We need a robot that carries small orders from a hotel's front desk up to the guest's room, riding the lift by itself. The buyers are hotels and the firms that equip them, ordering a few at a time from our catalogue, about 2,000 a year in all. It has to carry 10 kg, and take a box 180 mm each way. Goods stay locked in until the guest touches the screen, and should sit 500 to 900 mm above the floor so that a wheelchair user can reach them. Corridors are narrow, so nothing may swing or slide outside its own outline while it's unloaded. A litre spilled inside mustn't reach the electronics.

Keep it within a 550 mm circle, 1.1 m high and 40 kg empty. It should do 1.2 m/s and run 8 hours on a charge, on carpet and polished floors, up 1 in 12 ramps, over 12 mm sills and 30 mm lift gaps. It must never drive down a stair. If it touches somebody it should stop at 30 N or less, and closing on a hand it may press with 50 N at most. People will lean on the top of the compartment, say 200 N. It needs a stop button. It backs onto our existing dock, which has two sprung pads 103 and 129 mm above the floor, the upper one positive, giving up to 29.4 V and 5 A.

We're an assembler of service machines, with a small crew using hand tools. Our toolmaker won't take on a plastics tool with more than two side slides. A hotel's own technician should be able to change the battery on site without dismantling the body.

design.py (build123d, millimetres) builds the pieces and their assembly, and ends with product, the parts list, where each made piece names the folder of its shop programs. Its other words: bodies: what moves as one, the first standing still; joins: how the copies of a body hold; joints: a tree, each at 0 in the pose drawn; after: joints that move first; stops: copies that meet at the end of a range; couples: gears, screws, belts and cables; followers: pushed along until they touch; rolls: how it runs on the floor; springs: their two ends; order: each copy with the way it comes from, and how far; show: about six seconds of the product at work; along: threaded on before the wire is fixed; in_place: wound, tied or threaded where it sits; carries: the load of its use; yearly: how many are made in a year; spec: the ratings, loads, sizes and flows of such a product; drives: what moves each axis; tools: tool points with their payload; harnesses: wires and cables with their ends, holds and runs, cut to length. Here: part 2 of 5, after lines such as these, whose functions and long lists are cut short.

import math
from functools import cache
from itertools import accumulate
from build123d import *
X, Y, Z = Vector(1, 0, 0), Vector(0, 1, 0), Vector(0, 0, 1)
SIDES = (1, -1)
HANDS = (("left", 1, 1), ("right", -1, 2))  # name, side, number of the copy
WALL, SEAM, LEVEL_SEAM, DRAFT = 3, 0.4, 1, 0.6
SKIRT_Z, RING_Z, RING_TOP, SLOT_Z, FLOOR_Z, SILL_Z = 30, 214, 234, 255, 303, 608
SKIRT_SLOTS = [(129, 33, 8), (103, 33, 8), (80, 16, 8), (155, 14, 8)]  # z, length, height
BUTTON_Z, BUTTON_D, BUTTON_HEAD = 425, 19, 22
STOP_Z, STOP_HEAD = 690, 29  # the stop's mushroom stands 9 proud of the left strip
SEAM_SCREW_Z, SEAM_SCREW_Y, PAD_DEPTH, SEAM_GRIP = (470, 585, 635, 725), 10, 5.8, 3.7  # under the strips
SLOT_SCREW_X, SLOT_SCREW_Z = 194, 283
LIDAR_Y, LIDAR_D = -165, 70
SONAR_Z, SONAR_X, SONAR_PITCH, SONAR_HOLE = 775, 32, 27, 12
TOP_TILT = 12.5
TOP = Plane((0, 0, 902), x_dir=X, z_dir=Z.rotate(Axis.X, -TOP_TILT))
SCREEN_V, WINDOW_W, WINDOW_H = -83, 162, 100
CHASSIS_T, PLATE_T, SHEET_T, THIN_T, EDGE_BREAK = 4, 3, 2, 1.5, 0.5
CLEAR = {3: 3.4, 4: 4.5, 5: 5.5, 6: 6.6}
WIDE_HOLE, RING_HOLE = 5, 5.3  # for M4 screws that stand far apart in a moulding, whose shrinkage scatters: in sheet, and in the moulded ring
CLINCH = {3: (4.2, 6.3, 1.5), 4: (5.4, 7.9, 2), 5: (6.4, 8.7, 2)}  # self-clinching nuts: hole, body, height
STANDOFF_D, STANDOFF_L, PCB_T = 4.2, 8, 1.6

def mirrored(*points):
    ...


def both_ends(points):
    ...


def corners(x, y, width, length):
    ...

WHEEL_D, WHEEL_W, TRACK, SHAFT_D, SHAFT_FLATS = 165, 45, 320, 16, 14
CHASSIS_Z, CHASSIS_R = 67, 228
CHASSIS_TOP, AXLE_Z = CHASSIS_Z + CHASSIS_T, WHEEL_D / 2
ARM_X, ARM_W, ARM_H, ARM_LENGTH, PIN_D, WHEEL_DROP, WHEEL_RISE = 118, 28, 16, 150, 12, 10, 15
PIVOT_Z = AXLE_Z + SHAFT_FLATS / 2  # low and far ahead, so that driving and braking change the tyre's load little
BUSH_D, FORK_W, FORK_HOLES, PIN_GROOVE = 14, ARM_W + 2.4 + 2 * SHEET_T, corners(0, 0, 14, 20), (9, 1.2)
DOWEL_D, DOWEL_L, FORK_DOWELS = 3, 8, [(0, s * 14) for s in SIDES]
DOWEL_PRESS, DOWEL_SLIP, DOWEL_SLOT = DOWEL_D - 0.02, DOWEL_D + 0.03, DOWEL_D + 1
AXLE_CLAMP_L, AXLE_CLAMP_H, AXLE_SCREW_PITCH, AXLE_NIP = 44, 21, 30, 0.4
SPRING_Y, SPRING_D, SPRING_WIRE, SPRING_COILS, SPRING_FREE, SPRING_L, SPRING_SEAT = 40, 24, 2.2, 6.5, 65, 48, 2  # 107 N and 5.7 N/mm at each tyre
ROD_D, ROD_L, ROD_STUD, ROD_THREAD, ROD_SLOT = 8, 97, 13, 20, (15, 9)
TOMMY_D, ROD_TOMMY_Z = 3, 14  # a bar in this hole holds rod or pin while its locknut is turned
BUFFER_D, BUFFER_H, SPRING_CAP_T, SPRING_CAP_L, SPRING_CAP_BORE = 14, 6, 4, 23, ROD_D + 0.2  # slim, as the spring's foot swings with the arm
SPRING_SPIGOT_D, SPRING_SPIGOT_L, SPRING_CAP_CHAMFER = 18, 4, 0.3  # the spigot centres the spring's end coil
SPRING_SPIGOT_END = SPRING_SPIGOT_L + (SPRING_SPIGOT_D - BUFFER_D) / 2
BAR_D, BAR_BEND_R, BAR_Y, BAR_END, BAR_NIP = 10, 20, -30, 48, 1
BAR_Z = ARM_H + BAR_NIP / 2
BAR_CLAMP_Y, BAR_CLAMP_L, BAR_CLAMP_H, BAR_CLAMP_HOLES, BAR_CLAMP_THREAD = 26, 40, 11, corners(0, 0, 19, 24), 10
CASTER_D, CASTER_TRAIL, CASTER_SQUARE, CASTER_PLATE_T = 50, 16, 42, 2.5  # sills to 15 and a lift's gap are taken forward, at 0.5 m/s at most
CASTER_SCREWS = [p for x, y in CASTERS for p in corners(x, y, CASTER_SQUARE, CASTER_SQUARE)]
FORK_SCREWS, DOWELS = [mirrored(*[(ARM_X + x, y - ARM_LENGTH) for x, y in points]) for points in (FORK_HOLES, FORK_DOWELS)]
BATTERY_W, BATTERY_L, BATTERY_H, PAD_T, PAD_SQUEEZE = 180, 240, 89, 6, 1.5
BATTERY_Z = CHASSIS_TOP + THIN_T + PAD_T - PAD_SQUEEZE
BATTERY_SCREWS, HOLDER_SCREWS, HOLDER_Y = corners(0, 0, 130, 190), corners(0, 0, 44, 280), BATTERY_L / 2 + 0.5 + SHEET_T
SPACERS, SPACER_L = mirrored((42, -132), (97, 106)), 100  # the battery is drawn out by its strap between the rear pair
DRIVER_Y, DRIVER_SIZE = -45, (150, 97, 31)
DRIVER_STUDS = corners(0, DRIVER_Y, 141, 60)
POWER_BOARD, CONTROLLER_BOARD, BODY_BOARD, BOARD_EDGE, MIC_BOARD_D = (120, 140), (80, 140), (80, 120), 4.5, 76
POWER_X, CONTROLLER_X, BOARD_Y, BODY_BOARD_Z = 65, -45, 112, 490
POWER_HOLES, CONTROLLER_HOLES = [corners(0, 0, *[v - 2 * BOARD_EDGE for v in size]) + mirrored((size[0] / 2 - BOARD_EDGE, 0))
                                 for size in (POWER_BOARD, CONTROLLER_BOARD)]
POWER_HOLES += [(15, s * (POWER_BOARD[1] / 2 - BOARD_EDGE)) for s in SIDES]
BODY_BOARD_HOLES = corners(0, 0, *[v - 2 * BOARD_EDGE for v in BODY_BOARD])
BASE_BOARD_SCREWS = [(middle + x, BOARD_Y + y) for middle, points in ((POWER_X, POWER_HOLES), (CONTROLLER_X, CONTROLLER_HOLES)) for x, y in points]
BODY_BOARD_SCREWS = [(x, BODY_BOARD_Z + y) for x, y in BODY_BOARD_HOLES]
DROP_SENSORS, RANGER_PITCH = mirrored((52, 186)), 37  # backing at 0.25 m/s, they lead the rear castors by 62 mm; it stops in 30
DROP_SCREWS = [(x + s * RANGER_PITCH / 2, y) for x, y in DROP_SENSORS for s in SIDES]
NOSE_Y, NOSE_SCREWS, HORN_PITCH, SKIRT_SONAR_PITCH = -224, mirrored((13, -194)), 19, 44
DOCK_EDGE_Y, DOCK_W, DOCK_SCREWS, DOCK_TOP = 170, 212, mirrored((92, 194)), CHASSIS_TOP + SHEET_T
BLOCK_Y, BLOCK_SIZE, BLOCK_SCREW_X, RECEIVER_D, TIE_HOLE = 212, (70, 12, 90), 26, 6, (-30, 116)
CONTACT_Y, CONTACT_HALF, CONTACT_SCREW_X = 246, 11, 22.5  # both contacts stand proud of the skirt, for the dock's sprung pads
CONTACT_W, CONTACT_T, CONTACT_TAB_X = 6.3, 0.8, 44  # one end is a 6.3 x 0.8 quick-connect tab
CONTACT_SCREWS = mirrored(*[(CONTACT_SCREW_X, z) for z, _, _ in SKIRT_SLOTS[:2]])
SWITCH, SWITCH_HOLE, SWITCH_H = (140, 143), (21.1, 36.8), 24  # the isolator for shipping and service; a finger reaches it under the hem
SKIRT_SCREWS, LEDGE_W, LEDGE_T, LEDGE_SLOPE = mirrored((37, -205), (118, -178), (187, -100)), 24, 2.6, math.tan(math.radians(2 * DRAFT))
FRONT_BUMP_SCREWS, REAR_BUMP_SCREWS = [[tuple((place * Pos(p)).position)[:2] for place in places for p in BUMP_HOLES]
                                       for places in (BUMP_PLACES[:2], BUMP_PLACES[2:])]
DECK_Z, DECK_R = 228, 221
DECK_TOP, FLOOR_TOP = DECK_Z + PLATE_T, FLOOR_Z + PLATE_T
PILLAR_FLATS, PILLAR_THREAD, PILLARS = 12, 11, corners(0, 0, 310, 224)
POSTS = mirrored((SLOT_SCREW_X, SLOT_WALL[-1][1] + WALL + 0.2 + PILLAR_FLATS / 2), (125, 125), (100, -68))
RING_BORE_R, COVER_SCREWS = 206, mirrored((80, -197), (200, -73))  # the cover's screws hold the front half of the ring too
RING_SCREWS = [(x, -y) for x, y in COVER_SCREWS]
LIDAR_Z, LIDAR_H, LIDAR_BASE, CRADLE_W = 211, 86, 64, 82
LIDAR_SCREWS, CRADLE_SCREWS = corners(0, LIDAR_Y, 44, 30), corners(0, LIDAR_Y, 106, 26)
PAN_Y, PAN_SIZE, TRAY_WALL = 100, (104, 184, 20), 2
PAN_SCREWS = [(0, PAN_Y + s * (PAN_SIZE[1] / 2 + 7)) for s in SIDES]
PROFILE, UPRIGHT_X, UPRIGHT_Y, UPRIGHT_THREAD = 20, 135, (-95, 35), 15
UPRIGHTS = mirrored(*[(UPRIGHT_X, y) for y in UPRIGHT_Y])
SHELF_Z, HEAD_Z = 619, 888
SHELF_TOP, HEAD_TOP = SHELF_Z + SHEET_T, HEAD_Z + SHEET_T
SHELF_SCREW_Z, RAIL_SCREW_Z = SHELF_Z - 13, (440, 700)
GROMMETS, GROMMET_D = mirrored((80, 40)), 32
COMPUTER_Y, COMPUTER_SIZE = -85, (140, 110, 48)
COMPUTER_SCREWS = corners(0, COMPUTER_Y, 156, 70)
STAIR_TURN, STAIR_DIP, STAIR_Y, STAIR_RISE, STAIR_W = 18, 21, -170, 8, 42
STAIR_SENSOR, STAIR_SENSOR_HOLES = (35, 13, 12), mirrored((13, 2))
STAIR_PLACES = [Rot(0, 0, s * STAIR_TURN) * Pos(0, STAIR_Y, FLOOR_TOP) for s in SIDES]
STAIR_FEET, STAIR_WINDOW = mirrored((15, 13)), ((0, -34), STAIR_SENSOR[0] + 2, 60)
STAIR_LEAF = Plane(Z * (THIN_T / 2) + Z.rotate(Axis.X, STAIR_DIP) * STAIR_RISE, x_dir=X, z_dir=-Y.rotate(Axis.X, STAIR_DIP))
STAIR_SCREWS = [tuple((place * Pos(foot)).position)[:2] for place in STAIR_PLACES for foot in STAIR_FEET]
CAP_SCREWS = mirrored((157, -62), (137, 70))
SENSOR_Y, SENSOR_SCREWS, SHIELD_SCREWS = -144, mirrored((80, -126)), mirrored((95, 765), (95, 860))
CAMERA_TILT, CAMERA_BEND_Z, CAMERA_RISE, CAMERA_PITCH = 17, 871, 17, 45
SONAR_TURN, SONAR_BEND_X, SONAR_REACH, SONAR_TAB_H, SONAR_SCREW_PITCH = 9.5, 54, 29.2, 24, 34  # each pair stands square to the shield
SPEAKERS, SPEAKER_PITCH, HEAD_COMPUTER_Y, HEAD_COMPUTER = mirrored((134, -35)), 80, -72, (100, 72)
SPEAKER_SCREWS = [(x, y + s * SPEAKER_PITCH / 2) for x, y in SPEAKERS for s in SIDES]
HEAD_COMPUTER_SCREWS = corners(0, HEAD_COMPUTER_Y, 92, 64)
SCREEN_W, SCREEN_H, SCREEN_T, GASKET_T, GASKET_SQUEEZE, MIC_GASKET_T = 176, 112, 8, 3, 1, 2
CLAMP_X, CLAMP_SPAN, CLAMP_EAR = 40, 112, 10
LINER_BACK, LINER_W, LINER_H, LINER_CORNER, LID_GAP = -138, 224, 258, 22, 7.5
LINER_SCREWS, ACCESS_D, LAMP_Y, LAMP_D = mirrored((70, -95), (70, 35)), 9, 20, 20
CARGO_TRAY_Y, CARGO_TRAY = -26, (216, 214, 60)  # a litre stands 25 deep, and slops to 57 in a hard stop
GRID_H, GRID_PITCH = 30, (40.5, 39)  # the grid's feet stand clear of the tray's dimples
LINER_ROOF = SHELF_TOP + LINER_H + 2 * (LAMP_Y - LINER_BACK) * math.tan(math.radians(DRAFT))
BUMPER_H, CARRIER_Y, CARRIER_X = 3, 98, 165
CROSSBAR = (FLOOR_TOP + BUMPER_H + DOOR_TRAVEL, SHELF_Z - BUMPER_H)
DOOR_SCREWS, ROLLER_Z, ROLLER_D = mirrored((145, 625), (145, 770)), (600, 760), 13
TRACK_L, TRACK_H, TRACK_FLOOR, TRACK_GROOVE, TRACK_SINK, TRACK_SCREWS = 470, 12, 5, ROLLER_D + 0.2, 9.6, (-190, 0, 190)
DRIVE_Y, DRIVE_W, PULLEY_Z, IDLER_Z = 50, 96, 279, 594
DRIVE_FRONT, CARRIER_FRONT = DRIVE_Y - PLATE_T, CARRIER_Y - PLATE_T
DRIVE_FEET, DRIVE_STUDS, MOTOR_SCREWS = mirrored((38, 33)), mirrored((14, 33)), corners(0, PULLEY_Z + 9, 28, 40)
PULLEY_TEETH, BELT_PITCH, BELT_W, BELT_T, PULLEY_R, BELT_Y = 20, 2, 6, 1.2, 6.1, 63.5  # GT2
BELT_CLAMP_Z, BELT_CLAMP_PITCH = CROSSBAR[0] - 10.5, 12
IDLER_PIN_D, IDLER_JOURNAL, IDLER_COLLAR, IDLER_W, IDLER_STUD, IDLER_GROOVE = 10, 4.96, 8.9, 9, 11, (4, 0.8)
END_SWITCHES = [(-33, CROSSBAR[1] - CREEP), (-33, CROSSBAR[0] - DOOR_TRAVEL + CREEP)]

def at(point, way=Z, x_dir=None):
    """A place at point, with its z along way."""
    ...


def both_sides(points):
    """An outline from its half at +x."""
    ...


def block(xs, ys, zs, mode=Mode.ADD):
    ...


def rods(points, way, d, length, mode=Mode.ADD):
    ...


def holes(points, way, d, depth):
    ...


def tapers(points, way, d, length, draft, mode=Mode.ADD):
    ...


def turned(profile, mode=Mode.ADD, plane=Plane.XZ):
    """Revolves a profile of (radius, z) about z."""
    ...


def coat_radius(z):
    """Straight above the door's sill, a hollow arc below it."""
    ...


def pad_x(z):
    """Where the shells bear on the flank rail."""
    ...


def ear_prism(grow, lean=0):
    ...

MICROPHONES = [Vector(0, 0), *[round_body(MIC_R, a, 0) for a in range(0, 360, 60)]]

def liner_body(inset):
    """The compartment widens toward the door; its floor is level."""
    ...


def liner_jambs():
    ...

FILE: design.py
def liner_outside():
    with BuildPart() as part:
        add(liner_body(0))
        add(liner_jambs())
        fillet(part.edges(Select.NEW).filter_by(lambda e: e.length > LINER_H / 2).group_by(Axis.Y, tol_digits=1)[0], WALL)
    return part.part


def liner_moulding():
    with BuildPart() as part:
        add(liner_outside())
        add(liner_body(WALL), mode=Mode.SUBTRACT)
        add(ear_prism(LID_GAP), mode=Mode.SUBTRACT)
    return part.part


def make_liner():
    """A driver reaches its screws through the roof."""
    with BuildPart() as part:
        add(liner_moulding())
        holes([(x, y, SHELF_TOP) for x, y in LINER_SCREWS], Z, 4.5, WALL)
        holes([(x, y, LINER_ROOF + 1) for x, y in LINER_SCREWS], -Z, ACCESS_D, 3 * WALL)
        holes([(0, LAMP_Y, LINER_ROOF + 1)], -Z, LAMP_D, WALL + 2)
    return part.part


def cargo_tray_body(inset):
    width, length, height = CARGO_TRAY
    with BuildPart() as part:
        with BuildSketch(Plane.XY.offset(height)), Locations((0, CARGO_TRAY_Y)):
            RectangleRounded(width - 2 * inset, length - 2 * inset, LINER_CORNER + 4 - inset)
        extrude(amount=inset - height, taper=2 * DRAFT)
        fillet(part.edges().group_by(Axis.Z)[0], LINER_CORNER - WALL - inset)
        tapers([(x, y, 0) for x, y in LINER_SCREWS], Z, 12 + 3.4 * inset, 2.6 + inset, -30, Mode.SUBTRACT)
    return part.part


def make_cargo_tray():
    """Holds 2.3 litres with its grid in, and lifts out to be washed; four dimples sit over the liner's screw heads."""
    with BuildPart() as part:
        add(cargo_tray_body(0))
        add(cargo_tray_body(TRAY_WALL), mode=Mode.SUBTRACT)
    return part.part


def make_tray_grid():
    """Stands in the cargo tray and keeps the goods above a spilled litre; its feet are hollow, so that the top doesn't sink over them."""
    width, length, _ = CARGO_TRAY
    x, y = GRID_PITCH
    feet = [(i * x, j * y, 0) for i in range(-2, 3) for j in range(-2, 3)]
    with BuildPart() as part:
        with BuildSketch(Plane.XY.offset(GRID_H - WALL)):
            RectangleRounded(width - 10, length - 10, LINER_CORNER)
            window([(i * x / 3, (j + 0.5) * y) for i in range(-7, 8) for j in range(-2, 2)], 8.5, 24, 4)
        extrude(amount=WALL)
        tapers(feet, Z, 9, GRID_H - WALL / 2, DRAFT)
        tapers(feet, Z, 5, GRID_H, DRAFT, Mode.SUBTRACT)
    return part.part


def make_drip_pan():
    """Lies under the body floor's windows, over the boards; it holds 0.3 litres."""
    width, length, height = PAN_SIZE
    with BuildPart() as part:
        with BuildSketch():
            RectangleRounded(width, length, 10)
        extrude(amount=height, taper=DRAFT)
        with BuildSketch(Plane.XY.offset(TRAY_WALL)):
            RectangleRounded(width - 2 * TRAY_WALL, length - 2 * TRAY_WALL, 10 - TRAY_WALL)
        extrude(amount=height, taper=-DRAFT, mode=Mode.SUBTRACT)
        with BuildSketch():
            SlotOverall(length + 26, 16, rotation=90)
            pierce([(x, y - PAN_Y) for x, y in PAN_SCREWS], CLEAR[4])
        extrude(amount=TRAY_WALL)
    return part.part


# ---------------------------------------------------------------- Sheet metal; every bend has an inner radius of one thickness

def pierce(points, d):
    with Locations(*points):
        Circle(d / 2, mode=Mode.SUBTRACT)


def window(points, width, height, radius):
    with Locations(*points):
        RectangleRounded(width, height, radius, mode=Mode.SUBTRACT)


def flange(start, end, back, up, t, height):
    """Folds a flange up from the sheet's outer corner line, start to end; back points from there into the sheet."""
    start, end = Vector(start), Vector(end)
    plane, along = Plane(start, x_dir=back, z_dir=back.cross(up)), end - start
    with BuildSketch(plane) as corner:
        Rectangle(2 * t, 2 * t, align=Align.MIN)
    extrude(corner.sketch, along.length, dir=along.normalized(), mode=Mode.SUBTRACT)
    with BuildSketch(plane) as section:
        with Locations((2 * t, 2 * t)):
            Circle(2 * t)
            Circle(t, mode=Mode.SUBTRACT)
        Rectangle(2 * t, 2 * t, align=Align.MIN, mode=Mode.INTERSECT)
        with Locations((0, 2 * t)):
            Rectangle(t, height - 2 * t, align=Align.MIN)
    extrude(section.sketch, along.length, dir=along.normalized())


def bent_strip(plane, path, t, width):
    """A strip whose middle follows the path on that plane."""
    with BuildSketch(plane) as section:
        with BuildLine():
            middle = FilletPolyline(*path, radius=1.5 * t, mode=Mode.PRIVATE)
            ends = [[middle @ e + (middle % e).cross(Z) * (s * t / 2) for s in SIDES] for e in (0, 1)]
            for side in (Side.LEFT, Side.RIGHT):
                add(middle.wire().offset_2d(t / 2, side=side, closed=False))
            for end in ends:
                Line(*end)
        make_face()
    extrude(section.sketch, width / 2, both=True)


CHASSIS_TAPS = {3: FRONT_BUMP_SCREWS, 4: BATTERY_SCREWS + HOLDER_SCREWS + FORK_SCREWS + SPACERS + NOSE_SCREWS + DOCK_SCREWS + both_ends(SKIRT_SCREWS)}
DOCK_TAPS = DROP_SCREWS + REAR_BUMP_SCREWS


def make_chassis():
    with BuildPart() as part:
        with BuildSketch() as plan:
            Circle(CHASSIS_R)
            with Locations(*mirrored((TRACK / 2, 0))):
                Rectangle(WHEEL_W + 7, WHEEL_D + 13, mode=Mode.SUBTRACT)
            with Locations(*mirrored((ARM_X, 0))):
                Rectangle(50, AXLE_CLAMP_L + 18, mode=Mode.SUBTRACT)
            fillet(plan.vertices().filter_by(lambda v: abs(v.X) < 200), 3)
            window([SWITCH], *SWITCH_HOLE, 0.5)
            window(DROP_SENSORS, RANGER_PITCH + 6, 11, 2)
            pierce(DOWELS, DOWEL_PRESS)
            pierce(CASTER_SCREWS, CLINCH[5][0])
            pierce(PILLARS, CLEAR[6])
            pierce(mirrored((BLOCK_SCREW_X, BLOCK_Y)), 9)  # room for the heads and tips under the dock plate
            pierce(REAR_BUMP_SCREWS, CLEAR[4])
            pierce(mirrored((ARM_X, SPRING_Y)), 6.2)
            for d, points in CHASSIS_TAPS.items():
                pierce(points, d)
        extrude(amount=CHASSIS_T)
    return part.part


def make_dock_plate():
    """Carries all that stands behind the battery, and lifts out with it after two screws."""
    with BuildPart() as part:
        with BuildSketch() as plan:
            Circle(CHASSIS_R - 1)
            with Locations((0, DOCK_EDGE_Y)):
                Rectangle(DOCK_W, CHASSIS_R, align=(Align.CENTER, Align.MIN), mode=Mode.INTERSECT)
            fillet(plan.vertices(), 4)
            window(DROP_SENSORS, 29, 9, 2)
            pierce(DOCK_SCREWS + mirrored((BLOCK_SCREW_X, BLOCK_Y)), CLEAR[4])
            pierce([(x, -y) for x, y in SKIRT_SCREWS[:2]], CLEAR[5])
            pierce(DOCK_TAPS, 3)
        extrude(amount=SHEET_T)
    return part.part


def make_pivot_bracket():
    """One dowel places it; the other, in a slot, lines it up."""
    height = PIVOT_Z - CHASSIS_TOP
    with BuildPart() as part:
        block((-FORK_W / 2, FORK_W / 2), (-18, 18), (0, SHEET_T))
        for s in SIDES:
            flange((s * FORK_W / 2, -18, 0), (s * FORK_W / 2, 18, 0), X * -s, Z, SHEET_T, height + 13)
        with BuildSketch(Plane.YZ) as cheek, Locations((0, height + 13)):
            RectangleRounded(36, 100, 12, align=(Align.CENTER, Align.MAX))
        extrude(cheek.sketch, FORK_W, both=True, mode=Mode.INTERSECT)
        holes([(-FORK_W, 0, height)], X, PIN_D, 2 * FORK_W)
        holes([(x, y, 0) for x, y in FORK_HOLES], Z, CLEAR[4], SHEET_T)
        with BuildSketch() as seats:
            with Locations(FORK_DOWELS[0]):
                Circle(DOWEL_SLIP / 2)
            with Locations(FORK_DOWELS[1]):
                SlotOverall(DOWEL_SLOT, DOWEL_SLIP, rotation=90)
        extrude(seats.sketch, SHEET_T, mode=Mode.SUBTRACT)
    return part.part


def make_battery_tray():
    x, y = BATTERY_W / 2 + 2, BATTERY_L / 2 - 7
    with BuildPart() as part:
        with BuildSketch():
            Rectangle(2 * x, 2 * y)
            window([(0, 0)], 100, 160, 15)
            pierce(BATTERY_SCREWS, CLEAR[4])
        extrude(amount=THIN_T)
        for s in SIDES:
            flange((s * x, -y, 0), (s * x, y, 0), X * -s, Z, THIN_T, 16)
    return part.part


def make_battery_pad():
    with BuildPart() as part:  # the foam is faced with a PET film, on which the battery slides
        with BuildSketch():
            RectangleRounded(BATTERY_W - 14, BATTERY_L - 14, 5)
            window([(0, 0)], 100, 160, 15)
            pierce(BATTERY_SCREWS, 12)
        extrude(amount=PAD_T)
    return part.part


def make_battery_holder():
    """One at each end presses the battery into its pad; the rear one has thumb screws."""
    web, top = HOLDER_Y - SHEET_T / 2, BATTERY_Z + BATTERY_H - CHASSIS_TOP + SHEET_T / 2
    with BuildPart() as part:
        bent_strip(Plane.YZ, [(web - 15, top), (web, top), (web, SHEET_T / 2), (HOLDER_SCREWS[0][1] + 10, SHEET_T / 2)], SHEET_T, 70)
        holes([(x, y, 0) for x, y in HOLDER_SCREWS], Z, CLEAR[4], SHEET_T)
    return part.part


def make_electronics_tray():
    """Notched in front, so that the lidar can be lowered past it. Studs and standoffs end flush with its underside, over the battery."""
    with BuildPart() as part:
        with BuildSketch() as plan:
            wing = POWER_X + POWER_BOARD[0] / 2 + 3
            Polygon(*both_sides([(30, -124), (37, -140), (64, -140), (70, -151), (91, -151), (91, -100), (104, -80)]),
                    (104, 35), (wing, 35), (wing, 186), (-104, 186), align=None)
            fillet(plan.vertices(), 5)
            pierce(SPACERS, CLEAR[4])
            pierce(DRIVER_STUDS, 4)
            pierce(BASE_BOARD_SCREWS, STANDOFF_D)
        extrude(amount=SHEET_T)
    return part.part


def make_nose_bracket():
    """Carries the sensors behind the front skirt's slots."""
    sonar, ranger = [z - CHASSIS_TOP for z, _, _ in SKIRT_SLOTS[:2]]
    with BuildPart() as part:
        block((-30, 30), (0, 38), (0, THIN_T))
        holes([(x, y - NOSE_Y, 0) for x, y in NOSE_SCREWS], Z, CLEAR[4], THIN_T)
        flange((-30, 0, 0), (30, 0, 0), Y, Z, THIN_T, sonar + 12)
        with BuildSketch(Plane.XZ) as openings:
            with Locations((0, ranger)):
                RectangleRounded(29, 9, 2)
            for pitch, z, d in ((HORN_PITCH, sonar, 7), (SKIRT_SONAR_PITCH, sonar, CLEAR[3]), (RANGER_PITCH, ranger, CLINCH[3][0])):
                with Locations(*mirrored((pitch / 2, z))):
                    Circle(d / 2)
        extrude(openings.sketch, -THIN_T, mode=Mode.SUBTRACT)
    return part.part


def make_charging_contact():
    reach = CONTACT_Y - BLOCK_Y - BLOCK_SIZE[1] / 2 - CONTACT_T / 2
    with BuildPart() as part:
        hat = both_sides([(CONTACT_HALF, reach), (CONTACT_HALF, CONTACT_T / 2)])
        bent_strip(Plane.XY, [(-28, CONTACT_T / 2), *hat, (CONTACT_TAB_X, CONTACT_T / 2)], CONTACT_T, CONTACT_W)
        holes(mirrored((CONTACT_SCREW_X, 0, 0)), Y, 3.2, CONTACT_T)
    return part.part


def make_deck():
    with BuildPart() as part:
        with BuildSketch():
            Circle(DECK_R)
            window([(0, 104)], 210, 172, 32)
            window([(0, -34)], 210, 52, 20)
            window([(0, LIDAR_Y)], LIDAR_D + 6, LIDAR_D + 6, 4)
            pierce(PILLARS + POSTS, CLEAR[6])
            pierce(COVER_SCREWS, WIDE_HOLE)
            pierce(RING_SCREWS + CRADLE_SCREWS + PAN_SCREWS, CLINCH[4][0])
        extrude(amount=PLATE_T)
    return part.part


def make_lidar_cradle():
    """Hangs under the deck."""
    wall, brim = (CRADLE_W - SHEET_T) / 2, DECK_Z - LIDAR_Z - SHEET_T / 2
    with BuildPart() as part:
        bent_strip(Plane.XZ, both_sides([(wall, -SHEET_T / 2), (wall, brim), (wall + 21, brim)]), SHEET_T, 42)
        holes([(x, y - LIDAR_Y, 0) for x, y in LIDAR_SCREWS], -Z, CLEAR[3], SHEET_T)
        holes([(x, y - LIDAR_Y, 0) for x, y in CRADLE_SCREWS], Z, CLEAR[4], 30)
    return part.part


def make_body_floor():
    """Its underside is the roof of the lidar slot, where a hand can meet its edge."""
    with BuildPart() as part:
        with BuildSketch():
            Circle(round(coat_radius(FLOOR_TOP) - WALL - 0.3, 1))
            window([(0, 60)], 48, 86, 3)
            window([(-24, 96.5)], 48, 13, 3)
            pierce(POSTS, CLEAR[6])
            pierce(UPRIGHTS, CLEAR[5])
            pierce(GROMMETS, GROMMET_D)
            window([Pos(0, 0, -FLOOR_TOP) * place * Pos(STAIR_WINDOW[0]) for place in STAIR_PLACES], *STAIR_WINDOW[1:], 3)
            pierce(COMPUTER_SCREWS + DRIVE_FEET + STAIR_SCREWS, CLINCH[4][0])
        extrude(amount=PLATE_T)
        chamfer(part.faces().sort_by(Axis.Z)[0].outer_wire().edges(), EDGE_BREAK)
    return part.part


def make_stair_bracket():
    """Leans a stair sensor over its notch in the body floor."""
    tip = STAIR_LEAF.from_local_coords((0, 9, 0))
    with BuildPart() as part:
        bent_strip(Plane.YZ, [(tip.Y, tip.Z), (0, THIN_T / 2), (STAIR_FEET[0][1] + 7, THIN_T / 2)], THIN_T, STAIR_W)
        holes([(x, y, 0) for x, y in STAIR_FEET], Z, CLEAR[4], THIN_T)
        with BuildSketch(STAIR_LEAF) as openings, Locations(*STAIR_SENSOR_HOLES):
            Circle(CLEAR[3] / 2)
        extrude(openings.sketch, THIN_T, both=True, mode=Mode.SUBTRACT)
    return part.part


def make_shelf():
    x = UPRIGHT_X - PROFILE / 2
    with BuildPart() as part:
        with BuildSketch() as plan:
            Polygon(*both_sides([(x - 12, -125), (x - 12, -110), (x, -110), (x, 50), (x - 12, 50), (x - 12, 78), (45, 78), (24, CARRIER_Y + 5)]), align=None)
            fillet(plan.vertices().filter_by(lambda v: v.Y > 60), 4)
            pierce(LINER_SCREWS, CLINCH[4][0])
            pierce(DRIVE_STUDS, 4)
        extrude(amount=SHEET_T)
        for s in SIDES:
            flange((s * x, -110, SHEET_T), (s * x, 50, SHEET_T), X * -s, -Z, SHEET_T, 24)
        flange((12 - x, -125, SHEET_T), (x - 12, -125, SHEET_T), Y, -Z, SHEET_T, 16)
        holes([(-x, y, SHELF_SCREW_Z - SHELF_Z) for y in UPRIGHT_Y], X, CLEAR[4], 2 * x)
    return part.part


def rail(button_z):
    """Carries both shells at their seam, and a button. It stands on the body floor, which sets their height."""
    y, inner = UPRIGHT_Y[1] - PROFILE / 2, UPRIGHT_X - 9
    tabs = [(BUTTON_Z - 20, SEAM_SCREW_Z[0] + 12), (SEAM_SCREW_Z[1] - 12, SEAM_SCREW_Z[2] + 12), (STOP_Z - 20, SEAM_SCREW_Z[3] + 12)]
    with BuildPart() as part:
        block((inner, inner + 50), (y - SHEET_T, y), (FLOOR_TOP, tabs[-1][1]))
        for low, high in tabs:
            x = pad_x(high - 12)
            block((inner, x), (y - SHEET_T, y), (low, high))
            flange((x, y, low), (x, y, high), -X, -Y, SHEET_T, y + 19)
        holes([(UPRIGHT_X, y, z) for z in RAIL_SCREW_Z], -Y, CLEAR[4], SHEET_T)
        holes([(190, s * SEAM_SCREW_Y, z) for z in SEAM_SCREW_Z for s in SIDES], X, CLINCH[4][0], 20)
        holes([(190, 0, button_z)], X, BUTTON_D + 0.3, 20)
    return part.part


def make_left_rail():
    return rail(STOP_Z)


def make_right_rail():
    with BuildPart() as part:
        mirror(rail(BUTTON_Z), Plane.YZ)
    return part.part


def make_head_plate():
    with BuildPart() as part:
        with BuildSketch() as plan:
            Polygon(*both_sides([(100, -136), (100, -106), (146, -106), (167, -68), (167, 10), (146, 80), (122, 80), (110, 45)]), align=None)
            fillet(plan.vertices(), 5)
            pierce([(0, LAMP_Y)], LAMP_D + 10)
            pierce(UPRIGHTS, CLEAR[5])
            pierce(CAP_SCREWS, WIDE_HOLE)
            pierce(SENSOR_SCREWS, CLINCH[4][0])
            pierce(SPEAKER_SCREWS + HEAD_COMPUTER_SCREWS, STANDOFF_D)
        extrude(amount=SHEET_T)
    return part.part


CAMERA_HINGE = Axis((0, SENSOR_Y - SHEET_T, CAMERA_BEND_Z), X)
CAMERA_PLANE = Plane(CAMERA_HINGE.position + Vector(0, SHEET_T, CAMERA_RISE).rotate(Axis.X, CAMERA_TILT), x_dir=X, z_dir=(-Y).rotate(Axis.X, CAMERA_TILT))
SONAR_HINGES = [Axis((s * SONAR_BEND_X, SENSOR_Y - SHEET_T, SONAR_Z), Z * s) for s in SIDES]
SONAR_PLANES = [Plane(hinge.position + Vector(-s * SONAR_REACH, SHEET_T).rotate(Axis.Z, s * SONAR_TURN), x_dir=X.rotate(Axis.Z, s * SONAR_TURN),
                      z_dir=-Y.rotate(Axis.Z, s * SONAR_TURN)) for s, hinge in zip(SIDES, SONAR_HINGES)]


def make_sensor_bracket():
    """Hangs from the head plate and carries the shield and, on angled tabs, the sonars and the depth camera."""
    ys, top = (SENSOR_Y, SENSOR_Y + SHEET_T), HEAD_TOP + SHEET_T
    with BuildPart() as part:
        block((-104, 104), ys, (SHIELD_SCREWS[0][1] - 10, CAMERA_BEND_Z - 6))
        block((-35, 35), ys, (CAMERA_BEND_Z - 6, CAMERA_BEND_Z))
        revolve(part.faces().sort_by(Axis.Z)[-1], CAMERA_HINGE, CAMERA_TILT)
        with BuildSketch(CAMERA_PLANE) as tab:
            with Locations((0, -CAMERA_RISE)):
                Rectangle(70, CAMERA_RISE + 9, align=(Align.CENTER, Align.MIN))
            pierce(mirrored((CAMERA_PITCH / 2, 0)), CLEAR[3])
        extrude(tab.sketch, -SHEET_T)
        for s in SIDES:
            block((s * 58, s * 104), ys, (CAMERA_BEND_Z - 6, top))
            flange((s * 58, SENSOR_Y, top), (s * 104, SENSOR_Y, top), -Z, Y, SHEET_T, 26)
        holes([(x, y, top) for x, y in SENSOR_SCREWS], -Z, CLEAR[4], SHEET_T)
        holes([(x, SENSOR_Y, z) for x, z in SHIELD_SCREWS], Y, CLEAR[4], SHEET_T)
        block((-SONAR_BEND_X - 3, SONAR_BEND_X + 3), ys, (0, SONAR_Z + SONAR_TAB_H / 2 + 3), Mode.SUBTRACT)
        for s, hinge, plane in zip(SIDES, SONAR_HINGES, SONAR_PLANES):
            with BuildSketch(Plane.YZ.offset(s * SONAR_BEND_X)) as root, Locations((sum(ys) / 2, SONAR_Z)):
                Rectangle(SHEET_T, SONAR_TAB_H)
            extrude(root.sketch, 3, dir=X * s)
            revolve(root.sketch.faces(), hinge, SONAR_TURN)
            with BuildSketch(plane) as tab:
                with Locations((s * (SONAR_REACH - 22) / 2, 0)):
                    Rectangle(SONAR_REACH + 22, SONAR_TAB_H)
                pierce(mirrored((SONAR_SCREW_PITCH / 2, 0)), CLEAR[3])
            extrude(tab.sketch, -SHEET_T)
    return part.part


def make_screen_clamp():
    knee = TOP.y_dir * (CLAMP_SPAN / 2)
    drop = SHEET_T / 2 * math.tan(math.radians(TOP_TILT / 2))
    path = [(y - drop, z - SHEET_T / 2) for y,
            z in ((-knee.Y - CLAMP_EAR - 5, -knee.Z), (-knee.Y, -knee.Z), (knee.Y, knee.Z), (knee.Y + CLAMP_EAR + 5, knee.Z))]
    with BuildPart() as part:
        bent_strip(Plane.YZ, path, SHEET_T, 12)
        holes([(0, s * (knee.Y + CLAMP_EAR), -20) for s in SIDES], Z, CLEAR[3], 40)
    return part.part


def make_screen_gasket():
    with BuildPart() as part:
        with BuildSketch():
            RectangleRounded(SCREEN_W, SCREEN_H, 12)
            window([(0, 0)], WINDOW_W, WINDOW_H, 2)
        extrude(amount=GASKET_T)
    return part.part


def make_microphone_gasket():
    with BuildPart() as part:
        with BuildSketch():
            Circle(MIC_BOARD_D / 2 + 1)
            pierce(MICROPHONES, 4)
        extrude(amount=MIC_GASKET_T)
    return part.part


def make_door_carrier():
    """A crossbar under the compartment, two arms for the door, four fingers for the rollers and a tab for the belt."""
    ys, top, tip = (CARRIER_FRONT, CARRIER_Y), DOOR_SCREWS[-1][1] + 12, UPRIGHT_Y[1] - 9
    tab_x, tab = PULLEY_R + BELT_T + PLATE_T, (BELT_CLAMP_Z - 7.5, BELT_CLAMP_Z + 7.5)
    with BuildPart() as part:
        block((-CARRIER_X, CARRIER_X), ys, CROSSBAR)
        for s in SIDES:
            block((s * (CARRIER_X - 29), s * CARRIER_X), ys, (CROSSBAR[0], top))
            flange((s * CARRIER_X, CARRIER_Y, CROSSBAR[0]), (s * CARRIER_X, CARRIER_Y, top), X * -s, -Y, PLATE_T, CARRIER_Y - tip)
        with BuildSketch(Plane.YZ) as throat, Locations((tip, sum(ROLLER_Z) / 2)):
            RectangleRounded(96, ROLLER_Z[1] - ROLLER_Z[0] - 30, 15)
        extrude(throat.sketch, 200, both=True, mode=Mode.SUBTRACT)
        with BuildSketch(Plane.XZ.offset(-CARRIER_Y)) as neck:
            Polygon((-45, CROSSBAR[0]), (-20, tab[0]), (tab_x, tab[0]), (tab_x, tab[1]), (tab_x - 10, tab[1]), (tab_x - 10, CROSSBAR[0]), align=None)
        extrude(neck.sketch, PLATE_T, dir=-Y)
        flange((tab_x, CARRIER_Y, tab[0]), (tab_x, CARRIER_Y, tab[1]), -X, -Y, PLATE_T, CARRIER_Y - BELT_Y + 11.5)
        holes([(x, CARRIER_Y, z) for x, z in DOOR_SCREWS], -Y, CLEAR[4], PLATE_T)
        holes([(-200, UPRIGHT_Y[1], z) for z in ROLLER_Z], X, 5.2, 400)
        holes([(0, BELT_Y + s * BELT_CLAMP_PITCH / 2, BELT_CLAMP_Z) for s in SIDES], X, CLEAR[3], 12)
    return part.part


def make_drive_plate():
    """Stands between floor and shelf with the door's motor, idler, end switches and board."""
    half, foot = DRIVE_W / 2, 27
    with BuildPart() as part:
        with BuildSketch(Plane.XZ.offset(-DRIVE_Y)) as face:
            Polygon(*both_sides([(22, PULLEY_Z - 20), (22, FLOOR_TOP + 9), (foot, FLOOR_TOP + 9), (foot, FLOOR_TOP), (half, FLOOR_TOP), (half, SHELF_Z)]),
                    align=None)
            fillet(face.vertices().filter_by(lambda v: abs(v.X) < half and abs(v.Y - FLOOR_TOP) > 1), 2)
            pierce([(0, PULLEY_Z)], 12.2)
            pierce(MOTOR_SCREWS, CLEAR[3])
            pierce(BODY_BOARD_SCREWS, STANDOFF_D)
            pierce(END_SWITCHES, 8.3)
            with Locations((0, IDLER_Z)):
                SlotOverall(13, 5.3, rotation=90, mode=Mode.SUBTRACT)  # tensions the belt
        extrude(amount=PLATE_T, dir=-Y)
        for s in SIDES:
            flange((s * foot, DRIVE_Y, FLOOR_TOP), (s * half, DRIVE_Y, FLOOR_TOP), Z, -Y, PLATE_T, 25)
        flange((-half, DRIVE_Y, SHELF_Z), (half, DRIVE_Y, SHELF_Z), -Z, -Y, PLATE_T, 25)
        holes([(x, y, FLOOR_TOP) for x, y in DRIVE_FEET], Z, CLEAR[4], PLATE_T)
        holes([(x, y, SHELF_Z) for x, y in DRIVE_STUDS], -Z, CLEAR[4], PLATE_T)
    return part.part


# ---------------------------------------------------------------- Milled, turned and sawn pieces

def make_swing_arm():
    """The pivot is the origin. The motor's shaft lies under the arm, the anti-roll bar in a seat on its nose; the spring stands on the tail."""
    seat = ARM_LENGTH + SPRING_Y
    with BuildPart() as part:
        with BuildSketch(Plane.YZ) as side:
            Polygon((-12, -12), (8, -12), (20, 0), (seat + 16, 0), (seat + 16, ARM_H), (-12, ARM_H), align=None)
            fillet(side.vertices().filter_by(lambda v: v.X < seat), 10)
            fillet(side.vertices().group_by(Axis.X)[-1], 2)
        extrude(amount=ARM_W / 2, both=True)
        holes([(-ARM_W, 0, 0)], X, BUSH_D, 2 * ARM_W)
        chamfer(part.edges().filter_by(GeomType.CIRCLE).filter_by(lambda e: e.is_closed), 0.5)
        holes([(0, ARM_LENGTH + s * AXLE_SCREW_PITCH / 2, 0) for s in SIDES], Z, CLEAR[6], ARM_H)
        holes([(0, seat, ARM_H)], -Z, SPRING_D + 0.6, SPRING_SEAT)
        with BuildSketch(), Locations((0, seat)):
            SlotOverall(*ROD_SLOT, rotation=90)
        extrude(amount=ARM_H, mode=Mode.SUBTRACT)
        with BuildSketch(Plane.XY.offset(BAR_Z)) as bed, Locations((0, BAR_END + BAR_D / 2)):
            SlotOverall(BAR_END - BAR_Y, BAR_D, rotation=90, align=(Align.MAX, Align.CENTER))
            split(bisect_by=Plane.YZ)
        revolve(bed.sketch, Axis((0, 0, BAR_Z), Y), mode=Mode.SUBTRACT)
        taps = [(x, BAR_CLAMP_Y + y, ARM_H) for x, y in BAR_CLAMP_HOLES]
        holes(taps, -Z, 4, BAR_CLAMP_THREAD)
        holes(taps, -Z, 3.3, BAR_CLAMP_THREAD + 2)
    return part.part

def make_torsion_bar():
    with BuildPart() as part:
        with BuildLine() as path:
            FilletPolyline(*both_sides([(ARM_X, BAR_Y), (ARM_X, BAR_END)]), radius=BAR_BEND_R)
        with BuildSketch(Plane(path.line @ 0, z_dir=path.line % 0)):
            Circle(BAR_D / 2)
        sweep()
    return part.part


def make_bar_clamp():
    """Squeezes a leg of the anti-roll bar into its seat; it lies here with its groove up."""
    with BuildPart() as part:
        slab(ARM_W, BAR_CLAMP_L, 3, -BAR_CLAMP_H, 0)
        holes([(0, -BAR_CLAMP_L, BAR_NIP / 2)], Y, BAR_D, 2 * BAR_CLAMP_L)
        holes([(x, y, 0) for x, y in BAR_CLAMP_HOLES], -Z, CLEAR[4], BAR_CLAMP_H)
    return part.part


def make_axle_clamp():
    """Draws the flats of the 16 mm motor shaft up against the arm."""
    with BuildPart() as part:
        block((-ARM_W / 2, ARM_W / 2), (-AXLE_CLAMP_L / 2, AXLE_CLAMP_L / 2), (-AXLE_CLAMP_H, 0))
        fillet(part.edges().filter_by(Axis.Z), 3)
        block((-ARM_W, ARM_W), (-SHAFT_D / 2 - 0.05, SHAFT_D / 2 + 0.05), (AXLE_NIP - SHAFT_FLATS, 0), Mode.SUBTRACT)
        holes([(0, s * AXLE_SCREW_PITCH / 2, 0) for s in SIDES], -Z, 6, AXLE_CLAMP_H)
    return part.part


def make_door_track():
    with BuildPart() as part:
        block((-TRACK_L / 2, TRACK_L / 2), (-PROFILE / 2, PROFILE / 2), (0, TRACK_H))
        block((-TRACK_L, TRACK_L), (-TRACK_GROOVE / 2, TRACK_GROOVE / 2), (TRACK_FLOOR, TRACK_H), Mode.SUBTRACT)
        with Locations(*[(x, 0, TRACK_FLOOR) for x in TRACK_SCREWS]):
            CounterSinkHole(CLEAR[4] / 2, TRACK_SINK / 2, counter_sink_angle=90)  # ISO 10642 M4, sunk 0.3
    return part.part


def make_contact_block():
    width, depth, height = BLOCK_SIZE
    with BuildPart() as part:
        block((-width / 2, width / 2), (-depth / 2, depth / 2), (0, height))
        holes([(x, -depth, z - DOCK_TOP) for x, z in CONTACT_SCREWS], Y, 3, 2 * depth)
        holes([(TIE_HOLE[0], -depth, TIE_HOLE[1] - DOCK_TOP)], Y, CLEAR[3], 2 * depth)
        holes([(0, -depth, z - DOCK_TOP) for z, _, _ in SKIRT_SLOTS[2:]], Y, RECEIVER_D, 2 * depth)
        holes(mirrored((BLOCK_SCREW_X, 0, 0)), Z, 4, 11)
        holes(mirrored((BLOCK_SCREW_X, 0, 0)), Z, 3.3, 14)
    return part.part


PIN_R, PIN_SEAT, PIN_END = PIN_D / 2 - 0.03, FORK_W / 2 + 0.1, FORK_W / 2 + 4.5


def make_pivot_pin():
    groove, root = PIN_SEAT, PIN_GROOVE[0] / 2  # DIN 6799 9
    with BuildPart() as part:
        turned([(0, 0), (PIN_R, 0), (PIN_R, groove), (root, groove), (root, groove + PIN_GROOVE[1]), (PIN_R, groove + PIN_GROOVE[1]),
                (PIN_R, PIN_END - 0.8), (PIN_R - 0.8, PIN_END), (0, PIN_END)])
        mirror(about=Plane.XY)
    return part.part


def make_spring_rod():
    r = ROD_D / 2
    with BuildPart() as part:
        turned([(0, -ROD_STUD), (2.3, -ROD_STUD), (3, 0.7 - ROD_STUD), (3, -2), (2.3, -2), (2.3, 0), (r, 0), (r, ROD_L - ROD_THREAD - 2),
                (3.1, ROD_L - ROD_THREAD - 2), (3.1, ROD_L - ROD_THREAD), (r, ROD_L - ROD_THREAD), (r, ROD_L - 0.9), (3.1, ROD_L), (0, ROD_L)])
        holes([(0, -ROD_D, ROD_TOMMY_Z)], Y, TOMMY_D, 2 * ROD_D)
    return part.part


def make_spring_cap():
    """A short spigot seats the spring; the stem under it stands clear of the coils and backs the upper buffer."""
    spigot, stem, bore = SPRING_SPIGOT_D / 2, BUFFER_D / 2, SPRING_CAP_BORE / 2
    with BuildPart() as part:
        turned([(bore, SPRING_CAP_T), (SPRING_D / 2, SPRING_CAP_T), (SPRING_D / 2, 0), (spigot, 0), (spigot, -SPRING_SPIGOT_L),
                (stem, -SPRING_SPIGOT_END), (stem, SPRING_CAP_CHAMFER - SPRING_CAP_L), (stem - SPRING_CAP_CHAMFER, -SPRING_CAP_L), (bore, -SPRING_CAP_L)])
    return part.part


def make_spring():
    with BuildPart() as part:  # the room that the coil fills at its fitted length
        rods([(0, 0, 0)], Z, SPRING_D, SPRING_L)
        holes([(0, 0, 0)], Z, SPRING_D - 2 * SPRING_WIRE, SPRING_L)
    return part.part


def make_buffer():
    with BuildPart() as part:
        rods([(0, 0, 0)], Z, BUFFER_D, BUFFER_H)
        holes([(0, 0, 0)], Z, ROD_D + 0.5, BUFFER_H)
    return part.part


IDLER_SEAT = IDLER_COLLAR + IDLER_W + 0.2
IDLER_PIN_END = IDLER_SEAT + 3


def make_idler_pin():
    groove, root, r, collar = IDLER_SEAT, IDLER_GROOVE[0] / 2, IDLER_JOURNAL / 2, IDLER_PIN_D / 2  # DIN 6799 4
    with BuildPart() as part:
        turned([(0, -IDLER_STUD), (1.9, -IDLER_STUD), (2.5, 0.6 - IDLER_STUD), (2.5, -1.5), (1.9, -1.5), (1.9, 0), (collar, 0), (collar, IDLER_COLLAR),
                (r, IDLER_COLLAR), (r, groove), (root, groove), (root, groove + IDLER_GROOVE[1]), (r, groove + IDLER_GROOVE[1]), (r, IDLER_PIN_END - 0.5),
                (r - 0.5, IDLER_PIN_END), (0, IDLER_PIN_END)])
        holes([(-IDLER_PIN_D, 0, IDLER_COLLAR / 2)], X, TOMMY_D, 2 * IDLER_PIN_D)
    return part.part


def tapped_bar(length):
    with BuildPart() as part:
        hexagon(PILLAR_FLATS, 0, length)
        for z, way in ((0, Z), (length, -Z)):
            holes([(0, 0, z)], way, 6, PILLAR_THREAD)
            holes([(0, 0, z)], way, 5, PILLAR_THREAD + 3)
    return part.part


def make_pillar():
    return tapped_bar(DECK_Z - CHASSIS_TOP)


def make_post():
    with BuildPart() as part:
        add(tapped_bar(FLOOR_Z - DECK_TOP))
        holes([(0, -PILLAR_FLATS, SLOT_SCREW_Z - DECK_TOP)], Y, 5, 2 * PILLAR_FLATS)
    return part.part


T_SLOT = [(1.8, 3.5), (5.5, 7.2), (5.5, 8.2), (3.1, 8.2), (3.1, 10)]  # 20 series profile, slot 6


def upright_section():
    with BuildSketch() as section:
        RectangleRounded(PROFILE, PROFILE, 1.5)
        with PolarLocations(0, 4):
            Polygon(*both_sides(T_SLOT), align=None, mode=Mode.SUBTRACT)
        Circle(2.1, mode=Mode.SUBTRACT)
    return section.sketch


def make_upright():
    length = HEAD_Z - FLOOR_TOP
    with BuildPart() as part:
        extrude(upright_section(), length)
        for z, way in ((0, Z), (length, -Z)):
            holes([(0, 0, z)], way, 5, UPRIGHT_THREAD)
    return part.part


# ---------------------------------------------------------------- Bare circuit boards

def bare_board(size, screws):
    with BuildPart() as part:
        with BuildSketch():
            RectangleRounded(*size, 3)
            pierce(screws, 3.2)
        extrude(amount=PCB_T)
    return part.part


def make_power_board():
    return bare_board(POWER_BOARD, POWER_HOLES)


def make_controller_board():
    return bare_board(CONTROLLER_BOARD, CONTROLLER_HOLES)


def make_door_board():
    return bare_board(BODY_BOARD, BODY_BOARD_HOLES)


def make_microphone_board():
    with BuildPart() as part:
        with BuildSketch():
            Circle(MIC_BOARD_D / 2)
            pierce(MICROPHONES, 0.5)
        extrude(amount=PCB_T)
    return part.part


# ---------------------------------------------------------------- Bought units

ORIGIN = [(0, 0, 0)]


def ring(outer, inner, low, high, way=Z):
    with BuildPart() as part:
        rods([way * low], way, outer, high - low)
        holes([way * low], way, inner, high - low)
    return part.part


def slab(width, length, radius, low, high, centre=(0, 0), mode=Mode.ADD):
    with BuildSketch(Plane.XY.offset(low)) as plan, Locations(centre):
        RectangleRounded(width, length, radius)
    extrude(plan.sketch, high - low, mode=mode)


PLUGS = {"XT60": (14, 7, 8), "RJ45": (11.7, 6.6, 13), "USB-A": (12, 4.5, 12), "USB-C": (8.4, 2.6, 6.5), "DF13 2x10": (14.2, 4.5, 2.8),
         "JST GH 9": (12.5, 4.2, 3), "JST SH 3": (4, 2.8, 2.5),
         "JST PH 2": (5.8, 4.5, 4.5), "JST PH 3": (7.8, 4.5, 4.5), "JST PH 4": (9.8, 4.5, 4.5), "JST XH 3": (9.8, 5.7, 5), "Micro-Fit 2x1": (6.9, 3.9, 6),
         "Micro-Fit 2x4": (12.9, 6.9, 6),
         "pluggable 3.81 2": (8.4, 7, 6), "pluggable 5.08 2": (10.2, 8.5, 8), "pluggable 5.08 3": (15.3, 8.5, 8)}  # the mouth's width, height and depth
SOCKETS = {  # plug, mouth, way out and row, on the unit
    "Battery": {"supply": ("XT60", (63, BATTERY_L / 2, 59.5), Y, X), "thermistor": ("JST PH 2", (-45, BATTERY_L / 2, 59.5), Y, X)},
    "Servo driver": {"supply": ("pluggable 5.08 2", (51, DRIVER_SIZE[1] / 2, 16), Y, X), "bus": ("JST XH 3", (-51, DRIVER_SIZE[1] / 2, 16), Y, X),
                     "run": ("JST PH 2", (35, DRIVER_SIZE[1] / 2, 16), Y, X),
                     **{f"{hand} {name}": (plug, (s * x, -DRIVER_SIZE[1] / 2, 16), -Y, X) for hand, s, n in HANDS
                        for name, plug, x in (("phases", "pluggable 5.08 3", 48), ("encoder", "Micro-Fit 2x4", 22))}},
    "Navigation computer": {"supply": ("pluggable 3.81 2", (COMPUTER_SIZE[0] / 2, 15, 20), X, Y), "serial": ("JST XH 3", (-20, COMPUTER_SIZE[1] / 2, 20), Y, X),
                            "lidar": ("RJ45", (-55, COMPUTER_SIZE[1] / 2, 20), Y, X), "head": ("RJ45", (COMPUTER_SIZE[0] / 2, -42, 20), X, Y),
                            "camera": ("USB-A", (-COMPUTER_SIZE[0] / 2, -42, 20), -X, Y)},
    "Head computer": {"network": ("RJ45", (50, -18, 8.6), X, Y), "supply": ("Micro-Fit 2x1", (50, -1, 5), X, Y), "screen": ("DF13 2x10", (-28, -30, 7.6), Z, X),
                      "microphones": ("JST GH 9", (-26, 32, 7.6), Z, X), "speakers": ("JST PH 4", (0, 32, 7.6), Z, X),
                      "lamp": ("JST PH 2", (28, 32, 7.6), Z, X)},
    "Lidar": {"network": ("RJ45", (-15, LIDAR_BASE / 2, 8), Y, X), "supply": ("Micro-Fit 2x1", (15, LIDAR_BASE / 2, 8), Y, X)},
    "Depth camera": {"data": ("USB-C", (-46, 0, 8), -X, Y)},
    "Sonar pair": {"signal": ("JST PH 4", (0, -11, 11), -Y, X)},
    "Skirt sonar": {"signal": ("JST PH 4", (0, 0, -16), -Z, X)},
    "Range sensor": {"signal": ("JST PH 3", (0, 0, -7), -Z, X)},
    "Stair sensor": {"signal": ("JST PH 3", (0, STAIR_SENSOR[1] / 2, 5), Y, X)},
    "Rear ranger": {"signal": ("JST SH 3", (0, 0, -BLOCK_SIZE[1] - 2), -Z, X)},
    "Touchscreen": {"data": ("DF13 2x10", (18, 20, 0), -Z, X)},
}


def socket_mouths(unit):
    for plug, point, out, row in SOCKETS[unit].values():
        with Locations(at(point, out, row)):
            Box(*[size + 0.2 for size in PLUGS[plug]], align=(Align.CENTER, Align.CENTER, Align.MAX), mode=Mode.SUBTRACT)


SHAFT_END = ARM_X - ARM_W / 2 - 1 - TRACK / 2


def make_hub_stator():
    """The hub motor's shaft, along x, with the wound stack, the encoder and the lead's elbow."""
    with BuildPart() as part:
        rods([(SHAFT_END, 0, 0)], X, SHAFT_D, 35)
        for s in SIDES:
            block((SHAFT_END, SHAFT_END + ARM_W + 1), (-10, 10), (s * SHAFT_FLATS / 2, s * 10), Mode.SUBTRACT)
        rods([(-26, 0, 0)], X, 17, 45)
        with BuildSketch(Plane.YZ) as stack:
            Circle(52)
            with PolarLocations(44, 27):
                Rectangle(18, 3, mode=Mode.SUBTRACT)
            Circle(28, mode=Mode.SUBTRACT)
        extrude(stack.sketch, 13, both=True)
        rods([(-2, 0, 0)], X, 58, 4)
        rods([(2, 0, 0)], X, 40, 5)
        block((SHAFT_END - 9, SHAFT_END), (-9, 9), (-7, 11))
    return part.part


def make_hub_rotor():
    with BuildPart() as part:
        with BuildSketch():
            Polygon((-22, 9), (-22, 22), (-19, 50), (-19, 64), (19, 64), (19, 50), (22, 22), (22, 0), (19.5, 0), (19.5, 15), (19, 15), (19, 17.5), (9, 17.5),
                    (9, 21), (16, 23),
                    (16, 56), (-16, 56), (-16, 23), (-9, 21), (-9, 17.5), (-19, 17.5), (-19, 15), (-19.5, 15), (-19.5, 9), align=None)
        revolve(axis=Axis.X)
    return part.part


def make_hub_magnets():
    return ring(112, 105.5, -13, 13, X)


def make_hub_bearing():
    return ring(35, 17.04, -5, 5, X)  # 6003-2RS, drawn as one ring that turns with the wheel


def make_tyre():
    with BuildPart() as part:
        add(ring(WHEEL_D, 128, -WHEEL_W / 2, WHEEL_W / 2, X))
        fillet(part.edges().filter_by(GeomType.CIRCLE).group_by(SortBy.RADIUS)[-1], 8)
        for x in (-8, 6):
            add(ring(WHEEL_D + 2, WHEEL_D - 4, x, x + 2, X), mode=Mode.SUBTRACT)
    return part.part


def make_caster_plate():
    with BuildPart() as part:
        slab(55, 55, 5, CHASSIS_Z - CASTER_PLATE_T, CHASSIS_Z)
        holes([(x, y, CHASSIS_Z) for x, y in corners(0, 0, CASTER_SQUARE, CASTER_SQUARE)], -Z, CLEAR[5], CASTER_PLATE_T)
        turned([(0, 66), (18, 66), (18, 60), (5, 60), (5, 55), (7, 55), (7, 53), (0, 53)])
    return part.part


def make_caster_fork():
    with BuildPart() as part:
        with BuildSketch(Plane.YZ):
            Polygon((-14, 52), (CASTER_TRAIL - 8, CASTER_D / 2 - 8), (CASTER_TRAIL + 9, CASTER_D / 2 - 8), (CASTER_TRAIL + 9, 40), (14, 52), align=None)
            pierce([(CASTER_TRAIL, CASTER_D / 2)], 6.1)
        extrude(amount=4, both=True)
        turned([(0, 51), (18, 51), (18, 59.9), (5.05, 59.9), (5.05, 55.1), (7.1, 55.1), (7.1, 52.9), (0, 52.9)])
    return part.part


def make_caster_wheels():
    with BuildPart() as part:
        for s in SIDES:
            rods([(s * 4.2, 0, 0)], X * s, CASTER_D, 11.5)
        fillet(part.edges().filter_by(GeomType.CIRCLE), 2.5)
        rods([(-5, 0, 0)], X, 6, 10)
    return part.part


def make_bush():
    with BuildPart() as part:
        turned([(PIN_D / 2 + 0.02, 1), (10, 1), (10, 0), (BUSH_D / 2, 0), (BUSH_D / 2, -10), (PIN_D / 2 + 0.02, -10)])
    return part.part


def make_battery():
    with BuildPart() as part:
        slab(BATTERY_W, BATTERY_L, 8, 0, BATTERY_H)
        fillet(part.edges().group_by(Axis.Z)[-1], 3)
        block((-78, -58), (BATTERY_L / 2, BATTERY_L / 2 + 18), (12, 52))  # the pull strap
        block((-78, -58), (BATTERY_L / 2, BATTERY_L / 2 + 17), (13, 51), Mode.SUBTRACT)
        socket_mouths("Battery")
    return part.part


def make_servo_driver():
    width, length, height = DRIVER_SIZE
    with BuildPart() as part:
        slab(width, length, 3, 0, 3)
        slab(width - 20, length, 3, 3, height)
        holes([(x, y - DRIVER_Y, 0) for x, y in DRIVER_STUDS], Z, CLEAR[4], 3)
        socket_mouths("Servo driver")
    return part.part


def make_navigation_computer():
    width, length, height = COMPUTER_SIZE
    with BuildPart() as part:
        slab(width, length, 4, 5, height)
        with Locations((0, 0, height)), GridLocations(10, 0, 13, 1):
            Box(6, length, 14, mode=Mode.SUBTRACT)
        for s in SIDES:
            block((s * (width / 2 - 4), s * (width / 2)), (-45, 45), (0, 5))
            block((s * width / 2, s * (width / 2 + 15)), (-45, 45), (0, 2))
        holes([(x, y - COMPUTER_Y, 0) for x, y in COMPUTER_SCREWS], Z, CLEAR[4], 2)
        socket_mouths("Navigation computer")
    return part.part


def make_head_computer():
    with BuildPart() as part:
        slab(*HEAD_COMPUTER, 3, 0, PCB_T)
        holes([(x, y - HEAD_COMPUTER_Y, 0) for x, y in HEAD_COMPUTER_SCREWS], Z, 3.2, PCB_T)
        slab(36, 30, 1, PCB_T, 10, (-4, -10))
        block((29, 50), (-26, -10), (PCB_T, 15.6))  # RJ45
        block((41, 50), (-6, 4), (PCB_T, 8.6))  # supply
        block((-40, 40), (28, 36), (PCB_T, 7.6))  # microphones, speakers and lamp
        block((-37, -19), (-34, -26), (PCB_T, 7.6))  # screen
        socket_mouths("Head computer")
    return part.part


def make_lidar():
    with BuildPart() as part:
        slab(LIDAR_BASE, LIDAR_BASE, 8, 0, 36)
        rods([(0, 0, 36)], Z, LIDAR_D, LIDAR_H - 36)
        fillet(part.edges().group_by(Axis.Z)[-1], 3)
        holes([(x, y - LIDAR_Y, 0) for x, y in LIDAR_SCREWS], Z, 3, 7)
        socket_mouths("Lidar")
    return part.part


def make_depth_camera():
    with BuildPart() as part:
        slab(92, 23, 5, 0, 20)
        holes([(x, 0, 20) for x in (-30, -8, 25)], -Z, 10, 0.5)
        holes(mirrored((CAMERA_PITCH / 2, 0, 0)), Z, 3, 6)
        socket_mouths("Depth camera")
    return part.part


def make_sonar_pair():
    with BuildPart() as part:
        slab(46, 22, 3, 0, 22)
        rods(mirrored((SONAR_PITCH / 2, 0, 22)), Z, SONAR_HOLE - 1.2, 22.5)
        holes(mirrored((SONAR_SCREW_PITCH / 2, 0, 0)), Z, 3, 6)
        socket_mouths("Sonar pair")
    return part.part


def make_skirt_sonar():
    with BuildPart() as part:
        slab(52, 18, 3, -16, 0)
        rods(mirrored((HORN_PITCH / 2, 0, 0)), Z, 6, 19)
        holes(mirrored((SKIRT_SONAR_PITCH / 2, 0, 0)), -Z, 3, 6)
        socket_mouths("Skirt sonar")
    return part.part


def make_range_sensor():
    with BuildPart() as part:
        slab(44.5, 7.5, 3.5, -1.5, 0)
        slab(29.5, 13, 1, -7, 0)
        slab(28, 8, 2, 0, 6.5)
        holes(mirrored((RANGER_PITCH / 2, 0, 0)), -Z, 3.2, 2)
        socket_mouths("Range sensor")
    return part.part


def make_stair_sensor():
    width, height, depth = STAIR_SENSOR
    with BuildPart() as part:
        slab(width, height, 2, 0, depth)
        holes(mirrored((7, 0, depth)), -Z, 8, 0.5)
        holes([(x, y, 0) for x, y in STAIR_SENSOR_HOLES], Z, 3, 6)
        socket_mouths("Stair sensor")
    return part.part


BARREL = [(0, -BLOCK_SIZE[1] - 2), (RECEIVER_D / 2, -BLOCK_SIZE[1] - 2), (RECEIVER_D / 2, 0), (5, 0)]


def make_dock_receiver():
    with BuildPart() as part:
        turned([*BARREL, (5, 11), (3.5, 13), (0, 13)])
    return part.part


def make_rear_ranger():
    with BuildPart() as part:
        turned([*BARREL, (5, 18), (3, 20), (3, 24), (0, 24)])
        socket_mouths("Rear ranger")
    return part.part
